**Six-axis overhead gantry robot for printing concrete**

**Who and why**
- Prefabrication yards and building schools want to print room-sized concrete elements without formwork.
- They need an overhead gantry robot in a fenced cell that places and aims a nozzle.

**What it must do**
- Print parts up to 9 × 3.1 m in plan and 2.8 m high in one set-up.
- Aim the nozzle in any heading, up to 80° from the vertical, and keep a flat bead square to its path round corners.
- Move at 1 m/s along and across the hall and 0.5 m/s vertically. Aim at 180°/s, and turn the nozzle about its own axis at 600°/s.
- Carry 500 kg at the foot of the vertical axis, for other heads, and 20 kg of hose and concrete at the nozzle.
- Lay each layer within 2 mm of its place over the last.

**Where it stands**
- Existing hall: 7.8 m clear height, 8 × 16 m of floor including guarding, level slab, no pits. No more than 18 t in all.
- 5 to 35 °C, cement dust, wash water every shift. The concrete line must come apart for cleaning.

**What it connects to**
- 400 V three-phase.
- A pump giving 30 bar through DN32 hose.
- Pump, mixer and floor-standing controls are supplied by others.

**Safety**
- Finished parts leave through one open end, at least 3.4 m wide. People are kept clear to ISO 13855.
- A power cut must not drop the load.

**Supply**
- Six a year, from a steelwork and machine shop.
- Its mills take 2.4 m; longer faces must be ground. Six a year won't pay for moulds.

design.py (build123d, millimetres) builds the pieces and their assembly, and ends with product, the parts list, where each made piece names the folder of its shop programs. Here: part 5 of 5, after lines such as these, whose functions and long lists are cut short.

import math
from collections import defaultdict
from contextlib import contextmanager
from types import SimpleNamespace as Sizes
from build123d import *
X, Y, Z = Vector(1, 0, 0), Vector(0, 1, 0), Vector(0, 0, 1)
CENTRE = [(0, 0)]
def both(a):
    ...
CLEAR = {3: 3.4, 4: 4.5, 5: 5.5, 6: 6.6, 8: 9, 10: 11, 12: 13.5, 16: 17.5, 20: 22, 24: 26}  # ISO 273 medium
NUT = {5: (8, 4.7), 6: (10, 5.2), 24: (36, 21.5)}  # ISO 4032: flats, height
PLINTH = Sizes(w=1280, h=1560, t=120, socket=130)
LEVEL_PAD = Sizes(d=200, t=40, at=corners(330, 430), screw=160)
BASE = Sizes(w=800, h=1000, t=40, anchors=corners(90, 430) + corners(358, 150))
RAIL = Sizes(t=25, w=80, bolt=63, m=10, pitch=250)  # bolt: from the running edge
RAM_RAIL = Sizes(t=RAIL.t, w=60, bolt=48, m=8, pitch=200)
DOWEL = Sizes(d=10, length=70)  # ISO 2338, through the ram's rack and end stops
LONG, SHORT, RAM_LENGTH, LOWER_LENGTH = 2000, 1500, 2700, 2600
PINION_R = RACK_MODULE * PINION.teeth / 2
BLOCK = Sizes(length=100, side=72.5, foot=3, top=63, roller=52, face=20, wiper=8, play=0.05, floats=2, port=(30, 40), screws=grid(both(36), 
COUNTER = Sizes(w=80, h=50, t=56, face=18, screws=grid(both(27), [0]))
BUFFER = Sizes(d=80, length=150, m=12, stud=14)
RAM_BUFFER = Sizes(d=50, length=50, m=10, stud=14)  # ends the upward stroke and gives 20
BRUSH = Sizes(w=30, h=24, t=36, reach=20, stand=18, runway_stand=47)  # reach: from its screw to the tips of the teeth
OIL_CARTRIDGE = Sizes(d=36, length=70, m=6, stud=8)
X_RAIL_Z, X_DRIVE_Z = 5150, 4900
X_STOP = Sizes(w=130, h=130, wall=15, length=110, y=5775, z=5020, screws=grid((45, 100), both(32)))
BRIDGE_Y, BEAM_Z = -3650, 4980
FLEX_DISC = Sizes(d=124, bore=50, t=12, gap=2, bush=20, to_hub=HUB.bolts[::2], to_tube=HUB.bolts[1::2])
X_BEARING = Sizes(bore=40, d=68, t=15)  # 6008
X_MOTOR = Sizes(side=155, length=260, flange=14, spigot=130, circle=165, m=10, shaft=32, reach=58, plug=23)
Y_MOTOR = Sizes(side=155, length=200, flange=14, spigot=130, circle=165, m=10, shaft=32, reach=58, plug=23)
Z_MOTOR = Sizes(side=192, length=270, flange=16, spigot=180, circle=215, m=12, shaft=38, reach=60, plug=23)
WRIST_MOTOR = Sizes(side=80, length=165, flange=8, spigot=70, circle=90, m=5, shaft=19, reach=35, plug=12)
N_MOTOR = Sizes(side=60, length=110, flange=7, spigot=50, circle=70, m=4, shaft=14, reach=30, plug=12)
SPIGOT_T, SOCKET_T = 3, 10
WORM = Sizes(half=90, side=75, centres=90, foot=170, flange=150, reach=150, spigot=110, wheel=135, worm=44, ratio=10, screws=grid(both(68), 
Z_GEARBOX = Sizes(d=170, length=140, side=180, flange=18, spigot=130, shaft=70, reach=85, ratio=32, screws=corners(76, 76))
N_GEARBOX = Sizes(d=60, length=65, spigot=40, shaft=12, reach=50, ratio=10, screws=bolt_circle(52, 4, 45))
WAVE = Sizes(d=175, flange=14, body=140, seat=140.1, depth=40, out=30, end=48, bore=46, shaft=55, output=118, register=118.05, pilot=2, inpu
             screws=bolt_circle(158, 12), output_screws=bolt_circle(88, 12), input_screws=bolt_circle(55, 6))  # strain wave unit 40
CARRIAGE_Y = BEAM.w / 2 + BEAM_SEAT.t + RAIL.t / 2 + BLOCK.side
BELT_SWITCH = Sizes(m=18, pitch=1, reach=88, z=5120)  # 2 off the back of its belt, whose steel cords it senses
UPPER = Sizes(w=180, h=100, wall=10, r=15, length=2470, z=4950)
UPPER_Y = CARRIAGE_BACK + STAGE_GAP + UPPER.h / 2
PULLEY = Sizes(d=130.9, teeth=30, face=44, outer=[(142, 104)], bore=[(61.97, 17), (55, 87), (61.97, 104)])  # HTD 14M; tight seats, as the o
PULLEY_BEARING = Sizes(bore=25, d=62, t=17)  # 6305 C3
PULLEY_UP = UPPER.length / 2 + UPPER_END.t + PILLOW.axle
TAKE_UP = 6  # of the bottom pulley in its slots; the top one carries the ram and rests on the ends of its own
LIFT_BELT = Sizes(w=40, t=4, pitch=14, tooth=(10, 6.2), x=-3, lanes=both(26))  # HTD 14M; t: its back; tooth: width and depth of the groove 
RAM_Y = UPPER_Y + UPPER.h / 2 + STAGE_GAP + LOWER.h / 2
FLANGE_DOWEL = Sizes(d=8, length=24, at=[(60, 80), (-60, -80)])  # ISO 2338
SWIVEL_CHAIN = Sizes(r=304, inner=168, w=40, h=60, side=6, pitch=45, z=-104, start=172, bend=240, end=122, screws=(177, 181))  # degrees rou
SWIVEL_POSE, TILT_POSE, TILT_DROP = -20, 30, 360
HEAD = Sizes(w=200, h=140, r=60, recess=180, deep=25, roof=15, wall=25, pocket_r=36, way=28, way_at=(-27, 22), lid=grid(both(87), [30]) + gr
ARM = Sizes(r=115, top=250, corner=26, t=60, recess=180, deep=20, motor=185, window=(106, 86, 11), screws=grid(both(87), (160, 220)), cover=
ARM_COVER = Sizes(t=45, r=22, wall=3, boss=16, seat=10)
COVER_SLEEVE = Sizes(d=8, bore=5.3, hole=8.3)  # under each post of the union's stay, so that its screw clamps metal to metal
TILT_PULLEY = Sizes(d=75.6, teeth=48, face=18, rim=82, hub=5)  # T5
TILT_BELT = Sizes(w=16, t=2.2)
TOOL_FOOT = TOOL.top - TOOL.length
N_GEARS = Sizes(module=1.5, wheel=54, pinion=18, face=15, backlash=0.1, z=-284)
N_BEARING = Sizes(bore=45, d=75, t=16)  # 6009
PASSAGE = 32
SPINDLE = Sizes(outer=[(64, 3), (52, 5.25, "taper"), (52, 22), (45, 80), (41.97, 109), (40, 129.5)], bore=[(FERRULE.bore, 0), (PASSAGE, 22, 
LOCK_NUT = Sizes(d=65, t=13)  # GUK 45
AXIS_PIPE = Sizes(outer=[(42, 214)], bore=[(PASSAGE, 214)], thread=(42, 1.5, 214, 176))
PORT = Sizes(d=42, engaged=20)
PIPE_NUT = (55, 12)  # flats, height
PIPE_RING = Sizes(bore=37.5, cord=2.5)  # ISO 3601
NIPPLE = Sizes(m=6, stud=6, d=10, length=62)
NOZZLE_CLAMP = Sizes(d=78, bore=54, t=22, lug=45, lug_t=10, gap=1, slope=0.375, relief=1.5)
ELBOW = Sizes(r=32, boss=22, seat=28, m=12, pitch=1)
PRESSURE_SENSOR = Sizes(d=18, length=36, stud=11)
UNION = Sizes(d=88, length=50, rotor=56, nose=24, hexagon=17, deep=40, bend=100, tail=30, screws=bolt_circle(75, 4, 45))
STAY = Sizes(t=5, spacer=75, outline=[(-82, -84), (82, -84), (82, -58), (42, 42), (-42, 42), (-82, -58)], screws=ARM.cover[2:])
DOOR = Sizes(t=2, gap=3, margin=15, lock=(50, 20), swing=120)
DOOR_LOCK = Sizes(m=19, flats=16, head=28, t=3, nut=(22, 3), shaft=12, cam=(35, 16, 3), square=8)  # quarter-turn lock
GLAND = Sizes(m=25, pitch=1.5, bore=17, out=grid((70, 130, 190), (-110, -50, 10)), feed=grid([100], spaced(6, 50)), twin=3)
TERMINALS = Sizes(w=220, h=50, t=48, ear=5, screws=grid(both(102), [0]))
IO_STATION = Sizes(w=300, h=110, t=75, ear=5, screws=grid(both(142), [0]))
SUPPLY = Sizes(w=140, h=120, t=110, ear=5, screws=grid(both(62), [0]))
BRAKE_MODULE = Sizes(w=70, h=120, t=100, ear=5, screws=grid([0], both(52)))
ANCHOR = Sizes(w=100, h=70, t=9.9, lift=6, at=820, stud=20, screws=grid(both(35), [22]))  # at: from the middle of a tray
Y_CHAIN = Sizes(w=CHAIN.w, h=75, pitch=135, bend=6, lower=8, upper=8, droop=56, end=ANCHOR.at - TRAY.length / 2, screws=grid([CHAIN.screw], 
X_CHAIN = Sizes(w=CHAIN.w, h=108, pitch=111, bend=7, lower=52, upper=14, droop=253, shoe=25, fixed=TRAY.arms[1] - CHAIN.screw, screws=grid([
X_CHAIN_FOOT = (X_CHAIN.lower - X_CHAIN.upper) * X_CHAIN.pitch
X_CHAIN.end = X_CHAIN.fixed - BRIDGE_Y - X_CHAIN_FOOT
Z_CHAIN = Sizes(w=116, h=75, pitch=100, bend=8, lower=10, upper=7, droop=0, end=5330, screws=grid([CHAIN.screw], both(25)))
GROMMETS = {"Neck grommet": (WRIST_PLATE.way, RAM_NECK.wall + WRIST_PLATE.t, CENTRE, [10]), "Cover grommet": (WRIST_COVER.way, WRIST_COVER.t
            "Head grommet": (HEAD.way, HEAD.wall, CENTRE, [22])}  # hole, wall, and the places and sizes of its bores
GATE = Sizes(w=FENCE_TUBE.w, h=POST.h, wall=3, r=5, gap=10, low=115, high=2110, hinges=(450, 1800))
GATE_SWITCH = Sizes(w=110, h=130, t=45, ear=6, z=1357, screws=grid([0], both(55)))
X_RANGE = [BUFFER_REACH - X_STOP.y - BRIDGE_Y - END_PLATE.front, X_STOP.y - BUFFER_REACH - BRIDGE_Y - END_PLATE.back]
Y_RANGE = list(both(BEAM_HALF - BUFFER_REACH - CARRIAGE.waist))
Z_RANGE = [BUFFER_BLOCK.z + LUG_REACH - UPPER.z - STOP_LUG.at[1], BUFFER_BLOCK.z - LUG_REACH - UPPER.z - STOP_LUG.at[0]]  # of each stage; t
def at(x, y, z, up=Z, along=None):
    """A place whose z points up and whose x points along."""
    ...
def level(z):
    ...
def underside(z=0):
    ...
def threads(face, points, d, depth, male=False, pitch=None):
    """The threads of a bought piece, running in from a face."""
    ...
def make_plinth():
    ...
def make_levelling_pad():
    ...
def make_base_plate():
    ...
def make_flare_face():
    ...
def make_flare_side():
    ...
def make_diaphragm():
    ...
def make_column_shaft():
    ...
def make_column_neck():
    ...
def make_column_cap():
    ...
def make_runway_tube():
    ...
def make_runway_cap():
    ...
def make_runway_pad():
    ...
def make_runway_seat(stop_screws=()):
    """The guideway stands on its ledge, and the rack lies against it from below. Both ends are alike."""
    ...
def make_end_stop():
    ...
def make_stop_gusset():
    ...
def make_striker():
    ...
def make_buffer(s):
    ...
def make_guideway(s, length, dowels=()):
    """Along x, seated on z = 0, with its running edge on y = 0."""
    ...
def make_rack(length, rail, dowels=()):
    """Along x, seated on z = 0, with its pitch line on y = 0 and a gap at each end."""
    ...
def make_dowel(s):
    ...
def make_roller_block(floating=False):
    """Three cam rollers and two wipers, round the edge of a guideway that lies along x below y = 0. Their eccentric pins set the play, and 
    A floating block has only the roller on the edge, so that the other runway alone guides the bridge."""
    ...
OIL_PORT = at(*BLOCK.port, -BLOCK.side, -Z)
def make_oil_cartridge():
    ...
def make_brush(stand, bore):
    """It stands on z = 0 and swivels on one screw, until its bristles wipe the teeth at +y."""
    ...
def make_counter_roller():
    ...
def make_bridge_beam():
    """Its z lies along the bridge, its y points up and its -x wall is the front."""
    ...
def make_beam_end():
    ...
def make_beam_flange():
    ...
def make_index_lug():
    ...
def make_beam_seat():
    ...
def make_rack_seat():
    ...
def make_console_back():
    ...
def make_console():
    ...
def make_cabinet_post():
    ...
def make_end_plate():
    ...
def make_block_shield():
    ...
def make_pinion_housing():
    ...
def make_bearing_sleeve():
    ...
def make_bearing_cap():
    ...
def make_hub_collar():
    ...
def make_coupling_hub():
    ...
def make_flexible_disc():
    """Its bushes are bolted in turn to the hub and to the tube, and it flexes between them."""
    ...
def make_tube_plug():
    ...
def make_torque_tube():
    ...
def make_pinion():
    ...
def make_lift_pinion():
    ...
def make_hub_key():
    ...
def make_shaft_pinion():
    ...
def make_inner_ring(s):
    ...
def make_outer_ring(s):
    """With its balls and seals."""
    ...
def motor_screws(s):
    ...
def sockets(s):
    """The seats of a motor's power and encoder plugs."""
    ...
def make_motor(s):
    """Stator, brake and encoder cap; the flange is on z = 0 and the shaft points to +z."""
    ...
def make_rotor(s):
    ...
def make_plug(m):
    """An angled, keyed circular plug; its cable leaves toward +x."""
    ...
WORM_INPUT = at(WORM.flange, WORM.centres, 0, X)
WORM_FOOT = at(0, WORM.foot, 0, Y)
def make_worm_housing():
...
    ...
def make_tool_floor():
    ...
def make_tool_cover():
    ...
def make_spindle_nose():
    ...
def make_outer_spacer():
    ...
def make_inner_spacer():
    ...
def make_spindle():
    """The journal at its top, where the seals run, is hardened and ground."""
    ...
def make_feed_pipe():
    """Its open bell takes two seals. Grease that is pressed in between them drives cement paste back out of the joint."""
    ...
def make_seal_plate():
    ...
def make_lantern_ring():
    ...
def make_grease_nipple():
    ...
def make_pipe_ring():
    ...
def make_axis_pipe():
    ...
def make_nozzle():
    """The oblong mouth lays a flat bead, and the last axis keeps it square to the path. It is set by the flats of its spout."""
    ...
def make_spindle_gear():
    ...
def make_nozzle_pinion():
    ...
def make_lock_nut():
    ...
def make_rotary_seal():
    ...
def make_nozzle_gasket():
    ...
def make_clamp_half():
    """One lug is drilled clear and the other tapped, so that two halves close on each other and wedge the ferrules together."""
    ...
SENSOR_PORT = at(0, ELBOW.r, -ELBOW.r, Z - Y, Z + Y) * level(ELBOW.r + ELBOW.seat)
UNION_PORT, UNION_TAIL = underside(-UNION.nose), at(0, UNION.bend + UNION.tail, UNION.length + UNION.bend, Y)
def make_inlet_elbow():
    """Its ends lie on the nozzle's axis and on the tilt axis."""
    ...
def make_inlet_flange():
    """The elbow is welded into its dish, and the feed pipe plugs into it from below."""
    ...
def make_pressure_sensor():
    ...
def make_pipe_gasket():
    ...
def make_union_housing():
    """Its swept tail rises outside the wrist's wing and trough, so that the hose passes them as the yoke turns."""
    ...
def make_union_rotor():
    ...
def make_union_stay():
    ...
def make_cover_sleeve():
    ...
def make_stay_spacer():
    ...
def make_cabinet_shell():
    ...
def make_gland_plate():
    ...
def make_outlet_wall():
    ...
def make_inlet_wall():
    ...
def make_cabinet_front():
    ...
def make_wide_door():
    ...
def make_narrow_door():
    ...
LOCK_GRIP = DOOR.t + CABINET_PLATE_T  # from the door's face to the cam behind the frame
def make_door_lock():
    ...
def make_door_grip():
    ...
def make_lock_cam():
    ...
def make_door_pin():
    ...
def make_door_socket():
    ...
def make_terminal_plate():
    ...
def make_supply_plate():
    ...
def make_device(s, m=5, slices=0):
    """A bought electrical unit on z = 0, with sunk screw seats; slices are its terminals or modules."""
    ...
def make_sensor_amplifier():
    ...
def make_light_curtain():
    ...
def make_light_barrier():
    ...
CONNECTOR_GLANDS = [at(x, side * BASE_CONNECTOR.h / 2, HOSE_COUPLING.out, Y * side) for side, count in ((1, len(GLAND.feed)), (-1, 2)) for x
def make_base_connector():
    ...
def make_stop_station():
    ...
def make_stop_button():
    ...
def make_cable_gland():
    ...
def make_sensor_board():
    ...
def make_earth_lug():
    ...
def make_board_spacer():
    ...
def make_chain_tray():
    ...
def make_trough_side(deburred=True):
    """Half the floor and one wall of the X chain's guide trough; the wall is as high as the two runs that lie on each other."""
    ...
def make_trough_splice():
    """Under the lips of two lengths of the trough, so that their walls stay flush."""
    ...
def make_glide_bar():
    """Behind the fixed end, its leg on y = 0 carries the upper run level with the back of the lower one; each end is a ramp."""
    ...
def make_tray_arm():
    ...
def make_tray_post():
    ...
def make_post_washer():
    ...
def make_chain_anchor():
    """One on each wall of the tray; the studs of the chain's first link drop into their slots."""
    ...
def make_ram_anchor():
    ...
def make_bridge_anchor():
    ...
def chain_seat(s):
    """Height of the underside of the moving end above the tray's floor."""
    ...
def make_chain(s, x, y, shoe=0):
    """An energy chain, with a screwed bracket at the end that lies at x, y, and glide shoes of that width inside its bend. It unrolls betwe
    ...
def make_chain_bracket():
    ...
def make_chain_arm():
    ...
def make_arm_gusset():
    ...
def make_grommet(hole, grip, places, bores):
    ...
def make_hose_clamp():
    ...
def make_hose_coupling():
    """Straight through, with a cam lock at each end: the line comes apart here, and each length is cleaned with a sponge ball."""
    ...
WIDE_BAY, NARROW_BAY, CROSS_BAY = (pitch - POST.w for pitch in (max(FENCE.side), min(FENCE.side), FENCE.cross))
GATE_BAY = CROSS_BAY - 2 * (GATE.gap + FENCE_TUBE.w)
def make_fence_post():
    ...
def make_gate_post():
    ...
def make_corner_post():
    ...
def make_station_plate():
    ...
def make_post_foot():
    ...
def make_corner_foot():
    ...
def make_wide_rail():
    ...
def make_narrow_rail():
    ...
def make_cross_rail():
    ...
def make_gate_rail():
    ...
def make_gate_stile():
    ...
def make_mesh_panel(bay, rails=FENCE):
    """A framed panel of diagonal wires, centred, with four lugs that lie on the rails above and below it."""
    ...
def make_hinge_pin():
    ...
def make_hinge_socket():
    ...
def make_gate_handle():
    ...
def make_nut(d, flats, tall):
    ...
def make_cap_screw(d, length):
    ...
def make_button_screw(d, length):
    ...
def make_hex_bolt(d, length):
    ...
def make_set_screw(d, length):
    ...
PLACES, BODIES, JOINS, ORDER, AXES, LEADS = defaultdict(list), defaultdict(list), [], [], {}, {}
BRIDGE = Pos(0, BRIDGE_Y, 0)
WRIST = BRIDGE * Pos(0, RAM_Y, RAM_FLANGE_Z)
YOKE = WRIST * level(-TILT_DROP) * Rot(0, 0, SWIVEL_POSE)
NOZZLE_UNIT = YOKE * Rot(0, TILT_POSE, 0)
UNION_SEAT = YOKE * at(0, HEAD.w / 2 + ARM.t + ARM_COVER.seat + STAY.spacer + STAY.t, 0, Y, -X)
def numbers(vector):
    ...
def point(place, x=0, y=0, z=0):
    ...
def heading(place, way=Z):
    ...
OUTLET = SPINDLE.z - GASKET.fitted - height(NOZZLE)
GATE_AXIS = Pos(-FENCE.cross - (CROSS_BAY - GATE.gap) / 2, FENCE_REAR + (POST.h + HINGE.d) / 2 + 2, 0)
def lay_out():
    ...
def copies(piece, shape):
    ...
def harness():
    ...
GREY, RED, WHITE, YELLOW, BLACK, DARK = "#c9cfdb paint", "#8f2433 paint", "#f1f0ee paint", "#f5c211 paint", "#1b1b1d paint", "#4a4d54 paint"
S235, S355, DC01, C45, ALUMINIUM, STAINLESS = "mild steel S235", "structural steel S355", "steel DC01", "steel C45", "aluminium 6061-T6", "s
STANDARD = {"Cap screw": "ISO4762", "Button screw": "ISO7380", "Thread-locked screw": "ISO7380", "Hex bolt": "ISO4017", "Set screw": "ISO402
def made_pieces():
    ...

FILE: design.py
def bought_pieces():
    pieces = {name: {"bought": f"{STANDARD[name.rpartition(' ')[0]]} {name.rpartition(' ')[2]}"} for name in PLACES if name.rpartition(" ")[0] in STANDARD}

    def buy(sold_as, material, finish, *parts):
        for name, grams, *tapped in parts:
            pieces[name] = {"bought": sold_as, "material": material, "finish": finish, "grams": grams, **({"threads": sum(tapped, [])} if tapped else {})}

    def servo(name, s, sold_as, finish, case, rotor):
        buy(sold_as, "steel", finish, (name, case, *[threads(seat * level(SOCKET_T), CENTRE, s.plug, SOCKET_T, True, 1) for seat in sockets(s)]))
        buy(sold_as, "steel", "steel", (f"{name} rotor", rotor))

    servo("X motor", X_MOTOR, "servo motor 400 V 4 kW, 12.7 N m at 3000 rpm, with 24 V brake and absolute encoder", DARK, 13000, 5000)
    servo("Y motor", Y_MOTOR, "servo motor 400 V 1.5 kW, 4.8 N m at 3000 rpm, with 24 V brake and absolute encoder", BLACK, 8500, 3500)
    servo("Z motor", Z_MOTOR, "servo motor 400 V 6 kW, 28.6 N m at 2000 rpm, with 24 V brake 85 N m and absolute encoder", BLACK, 23000, 9000)
    servo("Wrist motor", WRIST_MOTOR, "servo motor 400 V 1 kW, 3.2 N m at 3000 rpm, with 24 V brake and absolute encoder", "#3c4656 paint", 2900, 1000)
    servo("N motor", N_MOTOR, "servo motor 400 V 0.4 kW, 1.27 N m at 3000 rpm, with absolute encoder", BLACK, 1000, 400)
    worm_threads = threads(WORM_INPUT, motor_screws(X_MOTOR), X_MOTOR.m, 18), threads(WORM_FOOT, WORM.feet, 10, 22)
    for axis, shaft in (("X", "double"), ("Y", "single")):
        sold_as = f"low-backlash worm gearbox size 90, 10 to 1, {shaft} output shaft 40"
        buy(sold_as, "aluminium", DARK, (f"{axis} gearbox", 12000, *worm_threads))
        buy(sold_as, "steel", "steel", (f"{axis} worm", 2200), (f"{axis} worm wheel", 7000))
    for axis, sold_as, s, face, (case, sun, carrier), front in (
            ("Z", "rack-drive planetary gearbox size 180, 32 to 1, 1100 N m, splined output on taper rollers for 30 kN radial", Z_MOTOR, Z_INPUT, (20000, 2200, 5400), []),
            ("N", "planetary gearbox size 60, 10 to 1, 15 N m", N_MOTOR, N_INPUT, (700, 80, 200), threads(level(0), N_GEARBOX.screws, 5, 11))):
        buy(sold_as, "steel", BLACK, (f"{axis} gearbox", case, threads(face, motor_screws(s), s.m, s.flange + 6), front))
        buy(sold_as, "steel", "steel", (f"{axis} sun gear", sun), (f"{axis} planet carrier", carrier))
    buy("sealed hollow-shaft strain wave gearbox, size 40, ratio 100, 265 N m, with crossed-roller output bearing", "alloy steel", "steel", ("Strain wave housing", 4960),
        ("Strain wave output", 1540, threads(level(WAVE.out), WAVE.output_screws, 6, 13)), ("Wave generator", 930, threads(underside(-WAVE.end), WAVE.input_screws, 4, 7)))
    buy("rack and pinion set, pitch 12.5, 20 teeth, hardened and ground", "alloy steel", "bright steel",
        (f"Rack {LONG}", 22000), (f"Rack {SHORT}", 16500), ("Ram rack", 29500), ("Pinion", 1150), ("Lift pinion", 850), ("Shaft pinion", 3300))
    buy("flat guideway 80 x 25, hardened and ground", "bearing steel", "blackened steel", (f"Guideway {LONG}", 31000), (f"Guideway {SHORT}", 23300))
    buy("flat guideway 60 x 25, hardened and ground, with painted flanks", "bearing steel", "#e4e6ea paint", ("Ram guideway", 31500), ("Lower guideway", 30300))
    block_threads = threads(level(BLOCK.side), BLOCK.screws, 10, 22), threads(OIL_PORT, CENTRE, OIL_CARTRIDGE.m, 12)
    buy("roller block with three cam rollers 52 and wipers", "steel", RED, ("Roller block", 6500, *block_threads))
    buy("roller block with one cam roller 52 and wipers", "steel", RED, ("Floating block", 5800, *block_threads))
    buy("counter roller block with cam roller 52", "steel", RED, ("Counter roller", 2000, threads(underside(), COUNTER.screws, 10, 22)))
    for number, play, inner, outer in ((6008, "", 60, 130), (6009, "", 80, 165), (6305, " C3", 70, 165)):
        buy(f"ball bearing {number}-2RS{play}", "bearing steel", "steel", (f"Bearing {number} inner ring", inner), (f"Bearing {number} outer ring", outer))
    buy("ring terminal M6, 6 mm2", "copper", "tin", ("Earth lug", 3))
    pieces["Earth stud"], pieces["Dowel"] = {"bought": "ISO4762 M6x8"}, {"bought": f"ISO2338 {DOWEL.d}x{DOWEL.length}"}
    pieces["Flange dowel"] = {"bought": f"ISO2338 {FLANGE_DOWEL.d}x{FLANGE_DOWEL.length}"}
    for name, kind, material, s, grams in (("Buffer", "elastomer crane buffer", "rubber", BUFFER, 650), ("Ram buffer", "solid polyurethane buffer, 125 J in 20 mm,", "polyurethane", RAM_BUFFER, 140)):
        buy(f"{kind} {s.d} x {s.length} with stud M{s.m}", material, "black rubber", (name, grams, threads(level(0), CENTRE, s.m, s.stud, True)))
    buy("hydraulic safety shock absorber size 45 with square flange, stroke 25, 870 J", "steel", "blackened steel", ("Shock absorber", 1100), ("Absorber plunger", 200))
    buy("parallel key DIN6885 A 12 x 8 x 50, steel C45", C45, "steel", ("Hub key", 36))
    buy("flexible coupling disc 124, six steel bushes, 300 N m", "fibre laminate", "black plastic", ("Flexible disc", 180, threads(level(FLEX_DISC.t), FLEX_DISC.to_hub, 8, FLEX_DISC.t - FLEX_DISC.gap)))
    buy("steel-cord polyurethane belt, toothed HTD 14M, 40 wide, 11 kN", "polyurethane", "black rubber", ("Lift belt", 2500))
    buy("twin timing pulley HTD 14M, 30 teeth, three flanges, bored 62 P6", "aluminium", "aluminium", ("Lift pulley", 2800))
    buy("timing belt T5, 16 wide, endless, 610 long, glass cord", "rubber CR", "black rubber", ("Tilt belt", 25))
    buy("timing pulley T5, 48 teeth, bore 19 with keyway", "aluminium", "aluminium", ("Motor pulley", 260, threads(PULLEY_SET_SCREW * level(TILT_PULLEY.d / 2), CENTRE, 4, (TILT_PULLEY.d - WRIST_MOTOR.shaft) / 2)))
    buy("timing pulley T5, 48 teeth, bore 44 with six holes", "aluminium", "aluminium", ("Reducer pulley", 180))
    buy("self-locking bearing nut GUK, M45 x 1.5", "steel", "steel", ("Lock nut", 140, threads(level(LOCK_NUT.t), CENTRE, SPINDLE.thread[0], LOCK_NUT.t, pitch=SPINDLE.thread[1])))
    buy("rotary pressure seal 40 x 52 x 5, NBR, 40 bar", "rubber NBR", "black rubber", ("Rotary seal", 9))
    buy("lantern ring 40 x 52 x 6", "PTFE", "white plastic", ("Lantern ring", 6))
    buy("long grease nipple M6", STAINLESS, "stainless steel", ("Grease nipple", 42, threads(level(0), CENTRE, NIPPLE.m, NIPPLE.stud, True)))
    buy(f"O-ring {PIPE_RING.bore} x {PIPE_RING.cord}, EPDM", "rubber EPDM", "black rubber", ("Pipe ring", 0.8))
    buy("beaded clamp gasket ISO 2852, 64, bore 48.6, EPDM", "rubber EPDM", "black rubber", ("Nozzle gasket", 5))
    buy("two-bolt high-pressure clamp ISO 2852, 64", STAINLESS, "stainless steel", ("Clamp half", 190, threads(at(-NOZZLE_CLAMP.lug, NOZZLE_CLAMP.lug_t, 0, Y), CENTRE, 6, 9.5)))
    buy("butt-weld elbow 42 x 5, R 32, with a gauge port M12 x 1", STAINLESS, "stainless steel", ("Inlet elbow", 250, threads(SENSOR_PORT, CENTRE, ELBOW.m, ELBOW.seat - PASSAGE / 2, pitch=ELBOW.pitch)))
    buy("flush pressure and temperature sensor M12 x 1, 60 bar, IP67", STAINLESS, "stainless steel", ("Pressure sensor", 70, threads(level(0), CENTRE, ELBOW.m, PRESSURE_SENSOR.stud, True, ELBOW.pitch)))
    buy("rotary union DN32 with swept hose tail, M42 x 1.5, 40 bar", STAINLESS, "stainless steel", ("Union housing", 2350, threads(underside(), UNION.screws, 5, 10)),
        ("Union rotor", 750, threads(UNION_PORT, CENTRE, PORT.d, PORT.engaged + 1, pitch=AXIS_PIPE.thread[1])))
    buy("hexagon pipe lock nut M42 x 1.5", STAINLESS, "stainless steel", ("Pipe nut", 115, threads(underside(), CENTRE, PORT.d, PIPE_NUT[1], pitch=AXIS_PIPE.thread[1])))
    buy("flat gasket 42 x 33 x 2, EPDM", "rubber EPDM", "black rubber", ("Pipe gasket", 1.3))
    buy(f"spacer sleeve 10 x 5.3 x {STAY.spacer}", "steel", "zinc steel", ("Stay spacer", 33))
    buy(f"spacer sleeve {COVER_SLEEVE.d} x {COVER_SLEEVE.bore} x {ARM_COVER.seat}", "steel", "zinc steel", ("Cover sleeve", 2))
    buy("precast foundation plinth with M24 anchor sockets, grouted", "concrete", "#a5a4a6 paint", ("Plinth", 630000, threads(level(PLINTH.t + LEVEL_PAD.t), BASE.anchors, 24, PLINTH.socket)))
    buy("automatic lubricator, battery driven, 250 ml, three outlets", "ABS", "white plastic", ("Lubricator", 700))
    buy("single-point oil cartridge, 60 ml, M6", "PA6", "white plastic", ("Oil cartridge", 90, threads(level(0), CENTRE, OIL_CARTRIDGE.m, OIL_CARTRIDGE.stud, True)))
    buy("oil brush 30 x 36 for racks, short stem", "PA6", "black plastic", ("Rack brush", 40))
    buy("oil brush 30 x 36 for racks, long stem M6", "PA6", "black plastic", ("Runway brush", 50, threads(underside(), CENTRE, 6, 20)))
    buy("inductive belt-break switch M18, range 8 mm, 24 V", "brass", "nickel", ("Belt switch", 130, threads(level(0), CENTRE, BELT_SWITCH.m, BELT_SWITCH.reach, True, BELT_SWITCH.pitch)))
    for m, rating, grams in ((23, "630 V 30 A", 110), (12, "630 V 12 A", 25)):
        buy(f"keyed angled motor plug M{m}, {rating}", "zinc", "nickel", (f"Motor plug M{m}", grams, threads(underside(), CENTRE, m, SOCKET_T + 0.5, pitch=1)))
    for name, grips in (("Cable gland", "cable 9 to 17 mm"), ("Twin gland", "insert for two cables of 4 to 5 mm"), ("Tool gland", "insert for two cables of 7 to 8 mm")):
        buy(f"brass cable gland M25 x 1.5, {grips}, IP68", "brass", "nickel", (name, 55, threads(level(0), CENTRE, GLAND.m, 8, True, GLAND.pitch)))
    buy("rubber cable bush 56, bore 44", "rubber", "black rubber", ("Cable bush", 45))
    buy("gliding energy chain 176 x 108, pitch 111, R 250, without camber, with glide shoes and reverse-bend links at the moving end", "PA6-GF30", "black plastic", ("X chain", 38000))
    buy("energy chain 176 x 75, pitch 135, R 260", "PA6-GF30", "black plastic", ("Y chain", 8800))
    buy("energy chain 116 x 75, pitch 100, R 250, for standing use", "PA6-GF30", "black plastic", ("Z chain", 6500))
    buy("circular energy chain 40 x 60, R 68, reverse R 150", "PA6-GF30", "black plastic", ("Swivel chain", 1100, threads(level(SWIVEL_CHAIN.side), SWIVEL_CHAIN_SCREWS, 5, SWIVEL_CHAIN.side)))
    buy("side mounting bracket for an energy chain", "steel", BLACK, ("Chain anchor", 500, threads(level(ANCHOR.t), ANCHOR.screws, 6, ANCHOR.t)))
    buy("end bracket for an energy chain 116 x 75", "PA6-GF30", "black plastic", ("Ram anchor", 300))
    buy("pivoting end bracket for an energy chain 176 x 108", "steel", BLACK, ("Bridge anchor", 3200))
    buy("driver bracket for a circular energy chain 40 x 60", "aluminium", BLACK, ("Chain driver", 170))
    buy("terminal rail, 30 terminals 800 V 41 A with earth", "PA6", "grey plastic", ("Terminal rail", 450))
    buy("remote IO station with encoder hub, 24 V 20 W", "PC", "dark grey plastic", ("IO station", 1600))
    buy("power supply 400 V to 24 V 10 A, 240 W, with fuse", "aluminium", "aluminium", ("Power supply", 1300))
    buy("safe brake relay module, five outputs 24 V 2 A, each switched in both poles, open without current", "PC", "yellow plastic", ("Brake module", 600))
    buy("sensor amplifier 24 V with PNP limit outputs for pressure and temperature, IP65", "aluminium", DARK, ("Sensor amplifier", 300))
    buy("heavy-duty connector housing, 64 poles, 500 V 35 A with earth", "aluminium", DARK, ("Base connector", 2500, *[threads(seat, CENTRE, GLAND.m, 10, pitch=GLAND.pitch) for seat in CONNECTOR_GLANDS]))
    buy("safety gate switch, 24 V, two channels: 500 N magnet that locks only under power, and 30 N permanent catch", "PA6-GF30", "#e0342c plastic", ("Gate switch", 900))
    buy("safety light barrier, sender or receiver, 24 V, two channels", "PA6-GF30", "#e0342c plastic", ("Light barrier", 600))
    buy("safety light curtain type 4, 1800 high, resolution 30, sender or receiver, 24 V, two channels", "aluminium", YELLOW, ("Light curtain", 2300))
    for finish, part in (("light grey plastic", ("Stop station", 700)), ("red plastic", ("Stop button", 50))):
        buy("emergency stop station with a push button, two channels, 24 V", "PC", finish, part)
    for name, (hole, grip, _, bores) in GROMMETS.items():
        buy(f"rubber grommet with sealing membrane, for a hole of {hole} in a wall of {grip}, bore {' + '.join(map(str, bores))}", "rubber", "black rubber", (name, 7))
    buy("twin hose and cable clamp DIN 3015, 48 and 32", "PP", "black plastic", ("Hose clamp", 120))
    buy("straight bulkhead coupling DN32 with two cam locks, 40 bar", STAINLESS, "stainless steel", ("Hose coupling", 4400))
    buy("quarter-turn lock 19 with wing knob and friction spring", "zinc", "nickel", ("Door lock", 16, threads(level(0), CENTRE, DOOR_LOCK.m, LOCK_GRIP - 0.1, True, 1)),
        ("Door grip", 30, threads(underside(-LOCK_GRIP - DOOR_LOCK.cam[2]), CENTRE, 5, 12)))
    buy("flat hexagon nut M19 x 1", "zinc", "nickel", ("Door nut", 3, threads(underside(), CENTRE, DOOR_LOCK.m, DOOR_LOCK.nut[1], pitch=1)))
    buy("flat cam 35 with square 8", "steel", "zinc steel", ("Lock cam", 13))
    buy("weld-on lift-off hinge 12 x 60", S235, GREY, ("Door pin", 32), ("Door socket", 48))
    buy("spacer sleeve 6 x 3.2 x 8", "brass", "nickel", ("Board spacer", 1))
    buy("weld-on lift-off hinge 20 x 120", S235, YELLOW, ("Hinge pin", 230), ("Hinge socket", 200))
    buy("weld-on bow handle 12 x 140", S235, YELLOW, ("Gate handle", 180))
    buy("heavy washer 8.4 x 30 x 4", "steel", "blackened steel", ("Post washer", 20))
    for kind, bay, grams in (("Wide", WIDE_BAY, 17000), ("Narrow", NARROW_BAY, 13000), ("Cross", CROSS_BAY, 16000), ("Gate", GATE_BAY, 15000)):
        buy(f"framed mesh guard panel for a bay of {bay}", "steel", BLACK, (f"{kind} panel", grams))
    return pieces


# ======== Motion

def slide(name, on, moves, where, axis, stroke):
    return {"name": name, "type": "slide", "on": on, "moves": moves, "at": numbers(point(BRIDGE, *where)), "axis": numbers(axis), "range": stroke}


def hinge(name, on, moves=None, place=None, **more):
    place = place or AXES[name]
    return {"name": name, "type": "hinge", "on": on, "moves": moves or name, "at": numbers(point(place)), "axis": numbers(heading(place)), **more}


def geared(follows, drive, ratio, *between, unit=True):
    return {"follows": follows, "drive": drive, "ratio": ratio, "between": list(between), **({"unit": True} if unit else {})}


PINION_TURN = math.degrees(1 / PINION_R)  # degrees for each mm of rack
PULLEY_TURN = 360 / (PULLEY.teeth * LIFT_BELT.pitch)  # and of belt

if __name__ == "__main__":
    lay_out()
    assembly = Compound(children=[
        *copies("Plinth", make_plinth()),  # Plinth
        *copies("Levelling pad", make_levelling_pad()),  # Levelling pad
        *copies("Base plate", make_base_plate()),  # Base plate
        *copies("Flare face", make_flare_face()),  # Flare face
        *copies("Flare side", make_flare_side()),  # Flare side
        *copies("Diaphragm", make_diaphragm()),  # Diaphragm
        *copies("Column shaft", make_column_shaft()),  # Column shaft
        *copies("Column neck", make_column_neck()),  # Column neck
        *copies("Column cap", make_column_cap()),  # Column cap
        *copies("Base connector", make_base_connector()),  # Base connector
        *copies("Cable gland", make_cable_gland()),  # Cable gland
        *copies("Hose coupling", make_hose_coupling()),  # Hose coupling
        *copies("Runway tube", make_runway_tube()),  # Runway tube
        *copies("Runway cap", make_runway_cap()),  # Runway cap
        *copies("Runway pad", make_runway_pad()),  # Runway pad
        *copies("Runway seat", make_runway_seat()),  # Runway seat
        *copies("Stop seat", make_runway_seat(X_STOP.screws)),  # Stop seat
        *copies("Guideway 2000", make_guideway(RAIL, LONG)),  # Guideway 2000
        *copies("Guideway 1500", make_guideway(RAIL, SHORT)),  # Guideway 1500
        *copies("Rack 1500", make_rack(SHORT, RAIL)),  # Rack 1500
        *copies("Rack 2000", make_rack(LONG, RAIL)),  # Rack 2000
        *copies("End stop", make_end_stop()),  # End stop
        *copies("Stop gusset", make_stop_gusset()),  # Stop gusset
        *copies("Buffer", make_buffer(BUFFER)),  # Buffer
        *copies("Tray arm", make_tray_arm()),  # Tray arm
        *copies("Trough side", make_trough_side()),  # Trough side
        *copies("Trough splice", make_trough_splice()),  # Trough splice
        *copies("Glide bar", make_glide_bar()),  # Glide bar
        *copies("Chain tray", make_chain_tray()),  # Chain tray
        *copies("Chain anchor", make_chain_anchor()),  # Chain anchor
        *copies("Bridge beam", make_bridge_beam()),  # Bridge beam
        *copies("Beam end", make_beam_end()),  # Beam end
        *copies("Beam flange", make_beam_flange()),  # Beam flange
        *copies("Beam seat", make_beam_seat()),  # Beam seat
        *copies("Rack seat", make_rack_seat()),  # Rack seat
        *copies("Index lug", make_index_lug()),  # Index lug
        *copies("Cabinet post", make_cabinet_post()),  # Cabinet post
        *copies("Tray post", make_tray_post()),  # Tray post
        *copies("Post washer", make_post_washer()),  # Post washer
        *copies("End plate", make_end_plate()),  # End plate
        *copies("Block shield", make_block_shield()),  # Block shield
        *copies("Roller block", make_roller_block()),  # Roller block
        *copies("Floating block", make_roller_block(floating=True)),  # Floating block
        *copies("Lubricator", make_lubricator()),  # Lubricator
        *copies("Oil cartridge", make_oil_cartridge()),  # Oil cartridge
        *copies("Runway brush", make_brush(BRUSH.runway_stand, 6)),  # Runway brush
        *copies("Rack brush", make_brush(BRUSH.stand, CLEAR[6])),  # Rack brush
        *copies("Earth lug", make_earth_lug()),  # Earth lug
        *copies("Earth stud", make_cap_screw(6, 8)),  # Earth stud
        *copies("Counter roller", make_counter_roller()),  # Counter roller
        *copies("Striker", make_striker()),  # Striker
        *copies("Carriage plate", make_carriage_plate()),  # Carriage plate
        *copies("Carriage cheek", make_carriage_cheek()),  # Carriage cheek
        *copies("Gearbox plate", make_gearbox_plate()),  # Gearbox plate
        *copies("Chain boom", make_chain_boom()),  # Chain boom
        *copies("Boom end", make_boom_end()),  # Boom end
        *copies("Buffer block", make_buffer_block()),  # Buffer block
        *copies("Ram buffer", make_buffer(RAM_BUFFER)),  # Ram buffer
        *copies("Shock absorber", make_shock_absorber()),  # Shock absorber
        *copies("Absorber plunger", make_absorber_plunger()),  # Absorber plunger
        *copies("Belt switch", make_belt_switch()),  # Belt switch
        *copies("Rail guard", make_rail_guard()),  # Rail guard
        *copies("Y gearbox", make_worm_housing()),  # Y gearbox
        *copies("Y worm", make_worm()),  # Y worm
        *copies("Y worm wheel", make_worm_wheel([1])),  # Y worm wheel
        *copies("Pinion", make_pinion()),  # Pinion
        *copies("Lift pinion", make_lift_pinion()),  # Lift pinion
        *copies("Y motor", make_motor(Y_MOTOR)),  # Y motor
        *copies("Y motor rotor", make_rotor(Y_MOTOR)),  # Y motor rotor
        *copies("Motor plug M23", make_plug(X_MOTOR.plug)),  # Motor plug M23
        *copies("Upper stage", make_upper_stage()),  # Upper stage
        *copies("Stage end", make_stage_end()),  # Stage end
        *copies("Ear", make_ear()),  # Ear
        *copies("Ram guideway", make_guideway(RAM_RAIL, RAM_LENGTH, RAM_DOWELS)),  # Ram guideway
        *copies("Lower guideway", make_guideway(RAM_RAIL, LOWER_LENGTH)),  # Lower guideway
        *copies("Ram rack", make_rack(RAM_LENGTH, RAM_RAIL, RAM_DOWELS)),  # Ram rack
        *copies("Dowel", make_dowel(DOWEL)),  # Dowel
        *copies("Flange dowel", make_dowel(FLANGE_DOWEL)),  # Flange dowel
        *copies("Lift pulley", make_lift_pulley()),  # Lift pulley
        *copies("Bearing 6305 inner ring", make_inner_ring(PULLEY_BEARING)),  # Bearing 6305 inner ring
        *copies("Bearing 6305 outer ring", make_outer_ring(PULLEY_BEARING)),  # Bearing 6305 outer ring
        *copies("Pulley axle", make_pulley_axle()),  # Pulley axle
        *copies("Axle ring", make_axle_ring()),  # Axle ring
        *copies("Pulley pillow", make_pulley_pillow()),  # Pulley pillow
        *copies("Stop lug", make_stop_lug()),  # Stop lug
        *copies("Ram foot", make_ram_foot()),  # Ram foot
        *copies("Ram neck", make_ram_neck()),  # Ram neck
        *copies("Neck cap", make_neck_cap()),  # Neck cap
        *copies("Lower stage", make_lower_stage()),  # Lower stage
        *copies("Belt clamp", make_belt_clamp()),  # Belt clamp
        *copies("Lift belt", make_belt(2 * PULLEY_UP + TAKE_UP, PULLEY.d, LIFT_BELT)),  # Lift belt
        *copies("Belt pad", make_belt_pad()),  # Belt pad
        *copies("Z gearbox", make_lift_gearbox()),  # Z gearbox
        *copies("Z sun gear", make_sun(Z_GEARBOX, Z_INPUT, Z_MOTOR)),  # Z sun gear
        *copies("Z planet carrier", make_lift_carrier()),  # Z planet carrier
        *copies("Z motor", make_motor(Z_MOTOR)),  # Z motor
        *copies("Z motor rotor", make_rotor(Z_MOTOR)),  # Z motor rotor
        *copies("Console back", make_console_back()),  # Console back
        *copies("Console", make_console()),  # Console
        *copies("X gearbox", make_worm_housing()),  # X gearbox
        *copies("X worm", make_worm()),  # X worm
        *copies("X worm wheel", make_worm_wheel(both(1))),  # X worm wheel
        *copies("X motor", make_motor(X_MOTOR)),  # X motor
        *copies("X motor rotor", make_rotor(X_MOTOR)),  # X motor rotor
        *copies("Pinion housing", make_pinion_housing()),  # Pinion housing
        *copies("Bearing 6008 inner ring", make_inner_ring(X_BEARING)),  # Bearing 6008 inner ring
        *copies("Bearing 6008 outer ring", make_outer_ring(X_BEARING)),  # Bearing 6008 outer ring
        *copies("Bearing sleeve", make_bearing_sleeve()),  # Bearing sleeve
        *copies("Bearing cap", make_bearing_cap()),  # Bearing cap
        *copies("Shaft pinion", make_shaft_pinion()),  # Shaft pinion
        *copies("Hub collar", make_hub_collar()),  # Hub collar
        *copies("Hub key", make_hub_key()),  # Hub key
        *copies("Coupling hub", make_coupling_hub()),  # Coupling hub
        *copies("Torque tube", make_torque_tube()),  # Torque tube
        *copies("Tube plug", make_tube_plug()),  # Tube plug
        *copies("Flexible disc", make_flexible_disc()),  # Flexible disc
        *copies("Swivel ring", make_swivel_ring()),  # Swivel ring
        *copies("Strain wave housing", make_wave_housing()),  # Strain wave housing
        *copies("Strain wave output", make_wave_output()),  # Strain wave output
        *copies("Wave generator", make_wave_generator()),  # Wave generator
        *copies("Input hub", make_input_hub()),  # Input hub
        *copies("Swivel plate", make_swivel_plate()),  # Swivel plate
        *copies("Wrist motor", make_motor(WRIST_MOTOR)),  # Wrist motor
        *copies("Wrist motor rotor", make_rotor(WRIST_MOTOR)),  # Wrist motor rotor
        *copies("Motor plug M12", make_plug(N_MOTOR.plug)),  # Motor plug M12
        *copies("Wrist plate", make_wrist_plate()),  # Wrist plate
        *copies("Wrist wing", make_wrist_wing()),  # Wrist wing
        *copies("Cable bush", make_cable_bush()),  # Cable bush
        *copies("Neck grommet", make_grommet(*GROMMETS["Neck grommet"])),  # Neck grommet
        *copies("Terminal rail", make_device(TERMINALS, slices=29)),  # Terminal rail
        *copies("Board spacer", make_board_spacer()),  # Board spacer
        *copies("Sensor board", make_sensor_board()),  # Sensor board
        *copies("Wrist cover", make_wrist_cover()),  # Wrist cover
        *copies("Cover floor", make_cover_floor()),  # Cover floor
        *copies("Cover roof", make_cover_roof()),  # Cover roof
        *copies("Cover gasket", make_cover_gasket()),  # Cover gasket
        *copies("Cover grommet", make_grommet(*GROMMETS["Cover grommet"])),  # Cover grommet
        *copies("Yoke head", make_yoke_head()),  # Yoke head
        *copies("Head grommet", make_grommet(*GROMMETS["Head grommet"])),  # Head grommet
        *copies("Yoke arm", make_yoke_arm()),  # Yoke arm
        *copies("Motor plate", make_motor_plate()),  # Motor plate
        *copies("Motor pulley", make_motor_pulley()),  # Motor pulley
        *copies("Reducer pulley", make_reducer_pulley()),  # Reducer pulley
        *copies("Tilt belt", make_belt(ARM.motor, TILT_PULLEY.d, TILT_BELT)),  # Tilt belt
        *copies("Arm cover", make_arm_cover()),  # Arm cover
        *copies("Head lid", make_head_lid()),  # Head lid
        *copies("Tool flange", make_tool_flange()),  # Tool flange
        *copies("Tool body", make_tool_body()),  # Tool body
        *copies("Tool deck", make_tool_deck()),  # Tool deck
        *copies("Deck pillar", make_deck_pillar()),  # Deck pillar
        *copies("N gearbox", make_nozzle_gearbox()),  # N gearbox
        *copies("N sun gear", make_sun(N_GEARBOX, N_INPUT, N_MOTOR)),  # N sun gear
        *copies("N planet carrier", make_nozzle_carrier()),  # N planet carrier
        *copies("Nozzle pinion", make_nozzle_pinion()),  # Nozzle pinion
        *copies("N motor", make_motor(N_MOTOR)),  # N motor
        *copies("N motor rotor", make_rotor(N_MOTOR)),  # N motor rotor
        *copies("Feed pipe", make_feed_pipe()),  # Feed pipe
        *copies("Grease nipple", make_grease_nipple()),  # Grease nipple
        *copies("Pipe ring", make_pipe_ring()),  # Pipe ring
        *copies("Rotary seal", make_rotary_seal()),  # Rotary seal
        *copies("Seal plate", make_seal_plate()),  # Seal plate
        *copies("Lantern ring", make_lantern_ring()),  # Lantern ring
        *copies("Spindle nose", make_spindle_nose()),  # Spindle nose
        *copies("Bearing 6009 inner ring", make_inner_ring(N_BEARING)),  # Bearing 6009 inner ring
        *copies("Bearing 6009 outer ring", make_outer_ring(N_BEARING)),  # Bearing 6009 outer ring
        *copies("Outer spacer", make_outer_spacer()),  # Outer spacer
        *copies("Inner spacer", make_inner_spacer()),  # Inner spacer
        *copies("Spindle", make_spindle()),  # Spindle
        *copies("Lock nut", make_lock_nut()),  # Lock nut
        *copies("Tool floor", make_tool_floor()),  # Tool floor
        *copies("Spindle gear", make_spindle_gear()),  # Spindle gear
        *copies("Tool top", make_tool_top()),  # Tool top
        *copies("Inlet elbow", make_inlet_elbow()),  # Inlet elbow
        *copies("Pressure sensor", make_pressure_sensor()),  # Pressure sensor
        *copies("Inlet flange", make_inlet_flange()),  # Inlet flange
        *copies("Pipe gasket", make_pipe_gasket()),  # Pipe gasket
        *copies("Twin gland", make_cable_gland()),  # Twin gland
        *copies("Tool gland", make_cable_gland()),  # Tool gland
        *copies("Tool cover", make_tool_cover()),  # Tool cover
        *copies("Sensor amplifier", make_sensor_amplifier()),  # Sensor amplifier
        *copies("Axis pipe", make_axis_pipe()),  # Axis pipe
        *copies("Pipe nut", make_nut(PORT.d, *PIPE_NUT)),  # Pipe nut
        *copies("Cover sleeve", make_cover_sleeve()),  # Cover sleeve
        *copies("Stay spacer", make_stay_spacer()),  # Stay spacer
        *copies("Union housing", make_union_housing()),  # Union housing
        *copies("Union rotor", make_union_rotor()),  # Union rotor
        *copies("Union stay", make_union_stay()),  # Union stay
        *copies("Nozzle gasket", make_nozzle_gasket()),  # Nozzle gasket
        *copies("Nozzle", make_nozzle()),  # Nozzle
        *copies("Clamp half", make_clamp_half()),  # Clamp half
        *copies("Cabinet shell", make_cabinet_shell()),  # Cabinet shell
        *copies("Outlet wall", make_outlet_wall()),  # Outlet wall
        *copies("Inlet wall", make_inlet_wall()),  # Inlet wall
        *copies("Cabinet front", make_cabinet_front()),  # Cabinet front
        *copies("Gland plate", make_gland_plate()),  # Gland plate

        *copies("Terminal plate", make_terminal_plate()),  # Terminal plate
        *copies("Supply plate", make_supply_plate()),  # Supply plate
        *copies("IO station", make_device(IO_STATION, slices=12)),  # IO station
        *copies("Power supply", make_device(SUPPLY, slices=9)),  # Power supply
        *copies("Brake module", make_device(BRAKE_MODULE)),  # Brake module
        *copies("Wide door", make_wide_door()),  # Wide door
        *copies("Door grip", make_door_grip()),  # Door grip
        *copies("Lock cam", make_lock_cam()),  # Lock cam
        *copies("Door lock", make_door_lock()),  # Door lock
        *copies("Door socket", make_door_socket()),  # Door socket
        *copies("Door pin", make_door_pin()),  # Door pin
        *copies("Door nut", make_nut(DOOR_LOCK.m, *DOOR_LOCK.nut)),  # Door nut
        *copies("Narrow door", make_narrow_door()),  # Narrow door
        *copies("Chain arm", make_chain_arm()),  # Chain arm
        *copies("Arm gusset", make_arm_gusset()),  # Arm gusset
        *copies("Cable duct", make_cable_duct()),  # Cable duct
        *copies("Chain bracket", make_chain_bracket()),  # Chain bracket
        *copies("Bridge anchor", make_bridge_anchor()),  # Bridge anchor
        *copies("X chain", make_chain(X_CHAIN, X_CHAIN_FOOT, 0, X_CHAIN.shoe)),  # X chain
        *copies("Y chain", make_chain(Y_CHAIN, 0, chain_seat(Y_CHAIN))),  # Y chain
        *copies("Ram anchor", make_ram_anchor()),  # Ram anchor
        *copies("Z chain", make_chain(Z_CHAIN, Z_CHAIN_FOOT, 0)),  # Z chain
        *copies("Hose clamp", make_hose_clamp()),  # Hose clamp
        *copies("Swivel chain", make_swivel_chain()),  # Swivel chain
        *copies("Trough wall", make_trough_wall()),  # Trough wall
        *copies("Trough floor", make_trough_floor()),  # Trough floor
        *copies("Chain driver", make_chain_driver()),  # Chain driver
        *copies("Post foot", make_post_foot()),  # Post foot
        *copies("Fence post", make_fence_post()),  # Fence post
        *copies("Gate post", make_gate_post()),  # Gate post
        *copies("Corner foot", make_corner_foot()),  # Corner foot
        *copies("Corner post", make_corner_post()),  # Corner post
        *copies("Narrow rail", make_narrow_rail()),  # Narrow rail
        *copies("Wide rail", make_wide_rail()),  # Wide rail
        *copies("Cross rail", make_cross_rail()),  # Cross rail
        *copies("Hinge pin", make_hinge_pin()),  # Hinge pin
        *copies("Narrow panel", make_mesh_panel(NARROW_BAY)),  # Narrow panel
        *copies("Wide panel", make_mesh_panel(WIDE_BAY)),  # Wide panel
        *copies("Cross panel", make_mesh_panel(CROSS_BAY)),  # Cross panel
        *copies("Gate stile", make_gate_stile()),  # Gate stile
        *copies("Gate handle", make_gate_handle()),  # Gate handle
        *copies("Gate rail", make_gate_rail()),  # Gate rail
        *copies("Hinge socket", make_hinge_socket()),  # Hinge socket
        *copies("Gate panel", make_mesh_panel(GATE_BAY, GATE)),  # Gate panel
        *copies("Gate switch", make_device(GATE_SWITCH)),  # Gate switch
        *copies("Light barrier", make_light_barrier()),  # Light barrier
        *copies("Light curtain", make_light_curtain()),  # Light curtain
        *copies("Stop station", make_stop_station()),  # Stop station
        *copies("Stop button", make_stop_button()),  # Stop button
        *copies("Station plate", make_station_plate()),  # Station plate
        *copies("Button screw M5x8", make_button_screw(5, 8)),  # Button screw M5x8
        *copies("Button screw M5x10", make_button_screw(5, 10)),  # Button screw M5x10
        *copies("Button screw M5x12", make_button_screw(5, 12)),  # Button screw M5x12
        *copies("Button screw M5x16", make_button_screw(5, 16)),  # Button screw M5x16
        *copies("Button screw M6x10", make_button_screw(6, 10)),  # Button screw M6x10
        *copies("Button screw M6x12", make_button_screw(6, 12)),  # Button screw M6x12
        *copies("Button screw M6x16", make_button_screw(6, 16)),  # Button screw M6x16
        *copies("Button screw M6x20", make_button_screw(6, 20)),  # Button screw M6x20
        *copies("Thread-locked screw M6x10", make_button_screw(6, 10)),  # Thread-locked screw M6x10
        *copies("Thread-locked screw M6x16", make_button_screw(6, 16)),  # Thread-locked screw M6x16
        *copies("Cap screw M3x14", make_cap_screw(3, 14)),  # Cap screw M3x14
        *copies("Cap screw M4x12", make_cap_screw(4, 12)),  # Cap screw M4x12
        *copies("Cap screw M4x16", make_cap_screw(4, 16)),  # Cap screw M4x16
        *copies("Cap screw M4x30", make_cap_screw(4, 30)),  # Cap screw M4x30
        *copies("Cap screw M4x35", make_cap_screw(4, 35)),  # Cap screw M4x35
        *copies("Cap screw M5x10", make_cap_screw(5, 10)),  # Cap screw M5x10
        *copies("Cap screw M5x12", make_cap_screw(5, 12)),  # Cap screw M5x12
        *copies("Cap screw M5x16", make_cap_screw(5, 16)),  # Cap screw M5x16
        *copies("Cap screw M5x20", make_cap_screw(5, 20)),  # Cap screw M5x20
        *copies("Cap screw M5x25", make_cap_screw(5, 25)),  # Cap screw M5x25
        *copies("Cap screw M5x100", make_cap_screw(5, 100)),  # Cap screw M5x100
        *copies("Cap screw M6x12", make_cap_screw(6, 12)),  # Cap screw M6x12
        *copies("Cap screw M6x16", make_cap_screw(6, 16)),  # Cap screw M6x16
        *copies("Cap screw M6x20", make_cap_screw(6, 20)),  # Cap screw M6x20
        *copies("Cap screw M6x25", make_cap_screw(6, 25)),  # Cap screw M6x25
        *copies("Cap screw M6x35", make_cap_screw(6, 35)),  # Cap screw M6x35
        *copies("Cap screw M6x70", make_cap_screw(6, 70)),  # Cap screw M6x70
        *copies("Cap screw M6x80", make_cap_screw(6, 80)),  # Cap screw M6x80
        *copies("Cap screw M8x16", make_cap_screw(8, 16)),  # Cap screw M8x16
        *copies("Cap screw M8x20", make_cap_screw(8, 20)),  # Cap screw M8x20
        *copies("Cap screw M8x25", make_cap_screw(8, 25)),  # Cap screw M8x25
        *copies("Cap screw M8x30", make_cap_screw(8, 30)),  # Cap screw M8x30
        *copies("Cap screw M8x45", make_cap_screw(8, 45)),  # Cap screw M8x45
        *copies("Cap screw M8x65", make_cap_screw(8, 65)),  # Cap screw M8x65
        *copies("Cap screw M8x80", make_cap_screw(8, 80)),  # Cap screw M8x80
        *copies("Cap screw M8x90", make_cap_screw(8, 90)),  # Cap screw M8x90
        *copies("Cap screw M10x25", make_cap_screw(10, 25)),  # Cap screw M10x25
        *copies("Cap screw M10x30", make_cap_screw(10, 30)),  # Cap screw M10x30
        *copies("Cap screw M10x35", make_cap_screw(10, 35)),  # Cap screw M10x35
        *copies("Cap screw M10x40", make_cap_screw(10, 40)),  # Cap screw M10x40
        *copies("Cap screw M10x45", make_cap_screw(10, 45)),  # Cap screw M10x45
        *copies("Cap screw M10x50", make_cap_screw(10, 50)),  # Cap screw M10x50
        *copies("Cap screw M10x80", make_cap_screw(10, 80)),  # Cap screw M10x80
        *copies("Cap screw M12x30", make_cap_screw(12, 30)),  # Cap screw M12x30
        *copies("Cap screw M12x35", make_cap_screw(12, 35)),  # Cap screw M12x35
        *copies("Cap screw M12x40", make_cap_screw(12, 40)),  # Cap screw M12x40
        *copies("Cap screw M16x40", make_cap_screw(16, 40)),  # Cap screw M16x40
        *copies("Hex bolt M20x50", make_hex_bolt(20, 50)),  # Hex bolt M20x50
        *copies("Hex bolt M24x160", make_hex_bolt(24, 160)),  # Hex bolt M24x160
        *copies("Nut M5", make_nut(5, *NUT[5])),  # Nut M5
        *copies("Nut M6", make_nut(6, *NUT[6])),  # Nut M6
        *copies("Nut M24", make_nut(24, *NUT[24])),  # Nut M24
        *copies("Set screw M4x5", make_set_screw(4, 5)),  # Set screw M4x5
        *copies("Set screw M4x10", make_set_screw(4, 10)),  # Set screw M4x10
        *copies("Set screw M6x10", make_set_screw(6, 10)),  # Set screw M6x10
        *copies("Set screw M8x12", make_set_screw(8, 12)),  # Set screw M8x12
    ])

    product = {
        "name": "Six-axis overhead gantry robot for printing concrete",
        "yearly": 6,
        "pieces": {**made_pieces(), **bought_pieces()},
        "bodies": dict(BODIES),
        "joins": JOINS,  # bearing seats (k5, J7) and dowels (m6) are drawn at their nominal sizes
        "joints": [
            slide("X", "frame", "bridge", (0, 0, X_RAIL_Z), Y, X_RANGE),
            slide("Y", "bridge", "carriage", (0, CARRIAGE_Y - BLOCK.side, BEAM_Z), X, Y_RANGE),
            slide("Z", "carriage", "upper stage", (0, UPPER_Y, UPPER.z), Z, Z_RANGE),
            slide("Z second stage", "upper stage", "lower stage", (0, RAM_Y, LOWER_Z), Z, Z_RANGE),
            hinge("C", "lower stage", "yoke", YOKE * level(ARM.top), range=list(both(180))),
            hinge("B", "yoke", "tool", YOKE * at(0, HEAD.w / 2, 0, Y), range=[a - TILT_POSE for a in both(90)]),
            hinge("N", "tool", "spindle", NOZZLE_UNIT * level(TOOL_FOOT)),
            *[hinge(name, "bridge") for name in ("X shaft", "X rotor")],
            *[hinge(name, "carriage") for name in ("Y pinion", "Y rotor", "Z pinion", "Z rotor")],
            *[hinge(name, "upper stage") for name in ("top pulley", "bottom pulley")],
            hinge("C rotor", "lower stage"),
            *[hinge(name, "yoke") for name in ("B input", "B rotor")],
            *[hinge(name, "tool") for name in ("N pinion", "N rotor")],
            hinge("gate", "frame", place=GATE_AXIS * level(GATE.hinges[0]), range=[0, 180], lifts_off=True),
            *[hinge(door, "bridge", range=swing, after={f"{door} lock": 90}, lifts_off=True) for door, swing in (("wide door", [-DOOR.swing, 0]), ("narrow door", [0, DOOR.swing]))],
            *[hinge(f"{door} lock", door, range=[0, 90], holds_by=[f"Door lock-{k}", f"Door grip-{k}"]) for k, door in enumerate(("wide door", "narrow door"), 1)],
        ],
        "stops": [
            {"joint": "X", "at": X_RANGE[0], "between": ["Striker-3", "Buffer-3"]},
            {"joint": "X", "at": X_RANGE[1], "between": ["Striker-4", "Buffer-4"]},
            {"joint": "Y", "at": Y_RANGE[0], "between": ["Striker-5", "Buffer-5"]},
            {"joint": "Y", "at": Y_RANGE[1], "between": ["Striker-6", "Buffer-6"]},
            {"joint": "Z", "at": Z_RANGE[0], "between": ["Stop lug-2", "Absorber plunger-1"]},
            {"joint": "Z", "at": Z_RANGE[1], "between": ["Stop lug-1", "Ram buffer-1"]},
            {"joint": "gate", "at": 0, "between": ["Gate stile-2", "Gate switch-1"]},
        ],
        "couples": [
            geared("X shaft", "X", PINION_TURN, "Shaft pinion-2", f"Rack {LONG}-6"),
            geared("X rotor", "X shaft", WORM.ratio, "X worm-1", "X worm wheel-1"),
            geared("Y pinion", "Y", PINION_TURN, "Pinion-1", f"Rack {LONG}-11"),
            geared("Y rotor", "Y pinion", WORM.ratio, "Y worm-1", "Y worm wheel-1"),
            geared("Z pinion", "Z", -PINION_TURN, "Lift pinion-1", "Ram rack-1"),
            geared("Z rotor", "Z pinion", Z_GEARBOX.ratio, "Z sun gear-1", "Z planet carrier-1"),
            # The belts are clamped to the carriage in front and to the lower stage behind, so the lower stage runs out as far as the upper.
            {"follows": "top pulley", "drive": "Z", "ratio": PULLEY_TURN, "between": ["Lift pulley-1", "Belt clamp-1"], "belt": "Lift belt-1"},
            {"follows": "Z second stage", "drive": "top pulley", "ratio": 1 / PULLEY_TURN, "between": ["Belt clamp-2", "Lift pulley-1"], "belt": "Lift belt-1"},
            {"follows": "bottom pulley", "drive": "top pulley", "between": ["Lift pulley-2", "Lift pulley-1"], "belt": "Lift belt-2"},
            geared("C rotor", "C", WAVE.ratio, "Wave generator-1", "Strain wave output-1"),
            geared("B input", "B", -WAVE.ratio, "Wave generator-2", "Strain wave output-2"),
            {"follows": "B rotor", "drive": "B input", "between": ["Motor pulley-1", "Reducer pulley-1"], "belt": "Tilt belt-1"},
            geared("N pinion", "N", N_GEARS.wheel / N_GEARS.pinion, "Nozzle pinion-1", "Spindle gear-1", unit=False),
            geared("N rotor", "N pinion", N_GEARBOX.ratio, "N sun gear-1", "N planet carrier-1"),
        ],
        "drives": [
            {"joint": "X", "by": ["X motor-1", "X motor rotor-1"], "rated": 2700, "peak": 8000, "speed": 1000, "brake": True},  # 12.7 N m x 10 x 0.85 on the pinions
            {"joint": "Y", "by": ["Y motor-1", "Y motor rotor-1"], "rated": 1020, "peak": 3000, "speed": 1000, "brake": True},  # 4.8 N m x 10 x 0.85
            {"joint": "Z", "by": ["Z motor-1", "Z motor rotor-1"], "rated": 21600, "peak": 27000, "speed": 250, "brake": True},  # 28.6 N m x 32 x 0.94; the gearbox sets the peak; 500 mm/s at the wrist
            {"joint": "C", "by": ["Wrist motor-1", "Wrist motor rotor-1"], "rated": 200, "peak": 560, "speed": 180, "brake": True},  # 3.2 N m x 100 x 0.65
            {"joint": "B", "by": ["Wrist motor-2", "Wrist motor rotor-2"], "rated": 200, "peak": 560, "speed": 180, "brake": True},
            {"joint": "N", "by": ["N motor-1", "N motor rotor-1"], "rated": 20, "peak": 45, "speed": 600, "brake": False},  # 1.27 N m x 30, held down to what the gears bear
        ],
        "tools": [
            {"on": "Nozzle-1", "at": numbers(point(NOZZLE_UNIT, z=OUTLET)), "payload_kg": 20},
            {"on": "Ram foot-1", "at": numbers(point(WRIST)), "payload_kg": 500},
        ],
        # Rails: 400 V from the servo amplifiers in the floor cabinet, which fuses them, in three cables from the base connector (X and Y, wrist, Z); 400 V 2 A to the bridge cabinet, whose supply gives 24 V 10 A.
        # Motors, each on its own amplifier, with a 24 V brake pair in its orange cable: X 9 A (27 peak, 2.5 mm2), Y 4 A (12, 1.5 mm2), Z 12 A (24, 4 mm2),
        # C and B 2.5 A (8, 1 mm2), N 1 A (3, 0.75 mm2). The last three share the wrist trunk as far as the wrist's terminal rail.
        # Brakes: spring applied. Each has its own output on the brake module, which its amplifier closes through the brake control cable only while it gives torque.
        # Encoders: green cables to the hub of the IO station, and by the bus cable to the base connector.
        # Belt switches: bridge sensor board. Pressure and temperature: sensor amplifier, then wrist sensor board. Both boards report to the IO station.
        # Gate switch, light barrier, light curtain and three stop buttons: two channels to the base connector; opening either removes torque, opens the brake module's outputs,
        # unlocks the gate and stops the pump. The curtain needs 0.85 m to the nozzle for reaching through and 1.12 m for reaching over (ISO 13855, 0.45 s), and has 1.3 m.
        "cables": harness(),
        "order": ORDER,  # screws on the moving links go in with medium-strength threadlocker
        "show": [
            {"move": {"B": -TILT_POSE, "C": -SWIVEL_POSE, "Y": -900, "Z": -900}, "seconds": 2},
            {"move": {"X": 5000}, "seconds": 2.5, "steady": True},
            {"move": {"N": -90}, "seconds": 0.3},
            {"move": {"Y": 1200}, "seconds": 1.2, "steady": True},
            {"move": {"N": -180}, "seconds": 0.3},
            {"move": {"X": 0}, "seconds": 2.5, "steady": True},
            {"move": {"Z": -300, "C": -70, "B": 45, "N": -360}, "seconds": 1.5},
            {"move": {"Y": 0, "Z": 0, "C": 0, "B": 0}, "seconds": 1.5},
        ],
        "stands": False,
        # Anchors through the holes of the fence's feet belong to the slab
        "mounted": [f"{piece}-{k + 1}" for piece in ("Plinth", "Post foot", "Corner foot") for k in range(len(PLACES[piece]))],
        "carries": [{"on": ["Ram foot-1"], "newtons": 4900}],
        "spec": {
            "grams": 14_465_000,
            "volts": 400,
            "flows": [{"of": "concrete", "bar": 30, "in": numbers(point(UNION_SEAT * UNION_TAIL, z=-5)), "out": numbers(point(NOZZLE_UNIT, z=OUTLET + 4)), "bore": 24}],
        },
    }
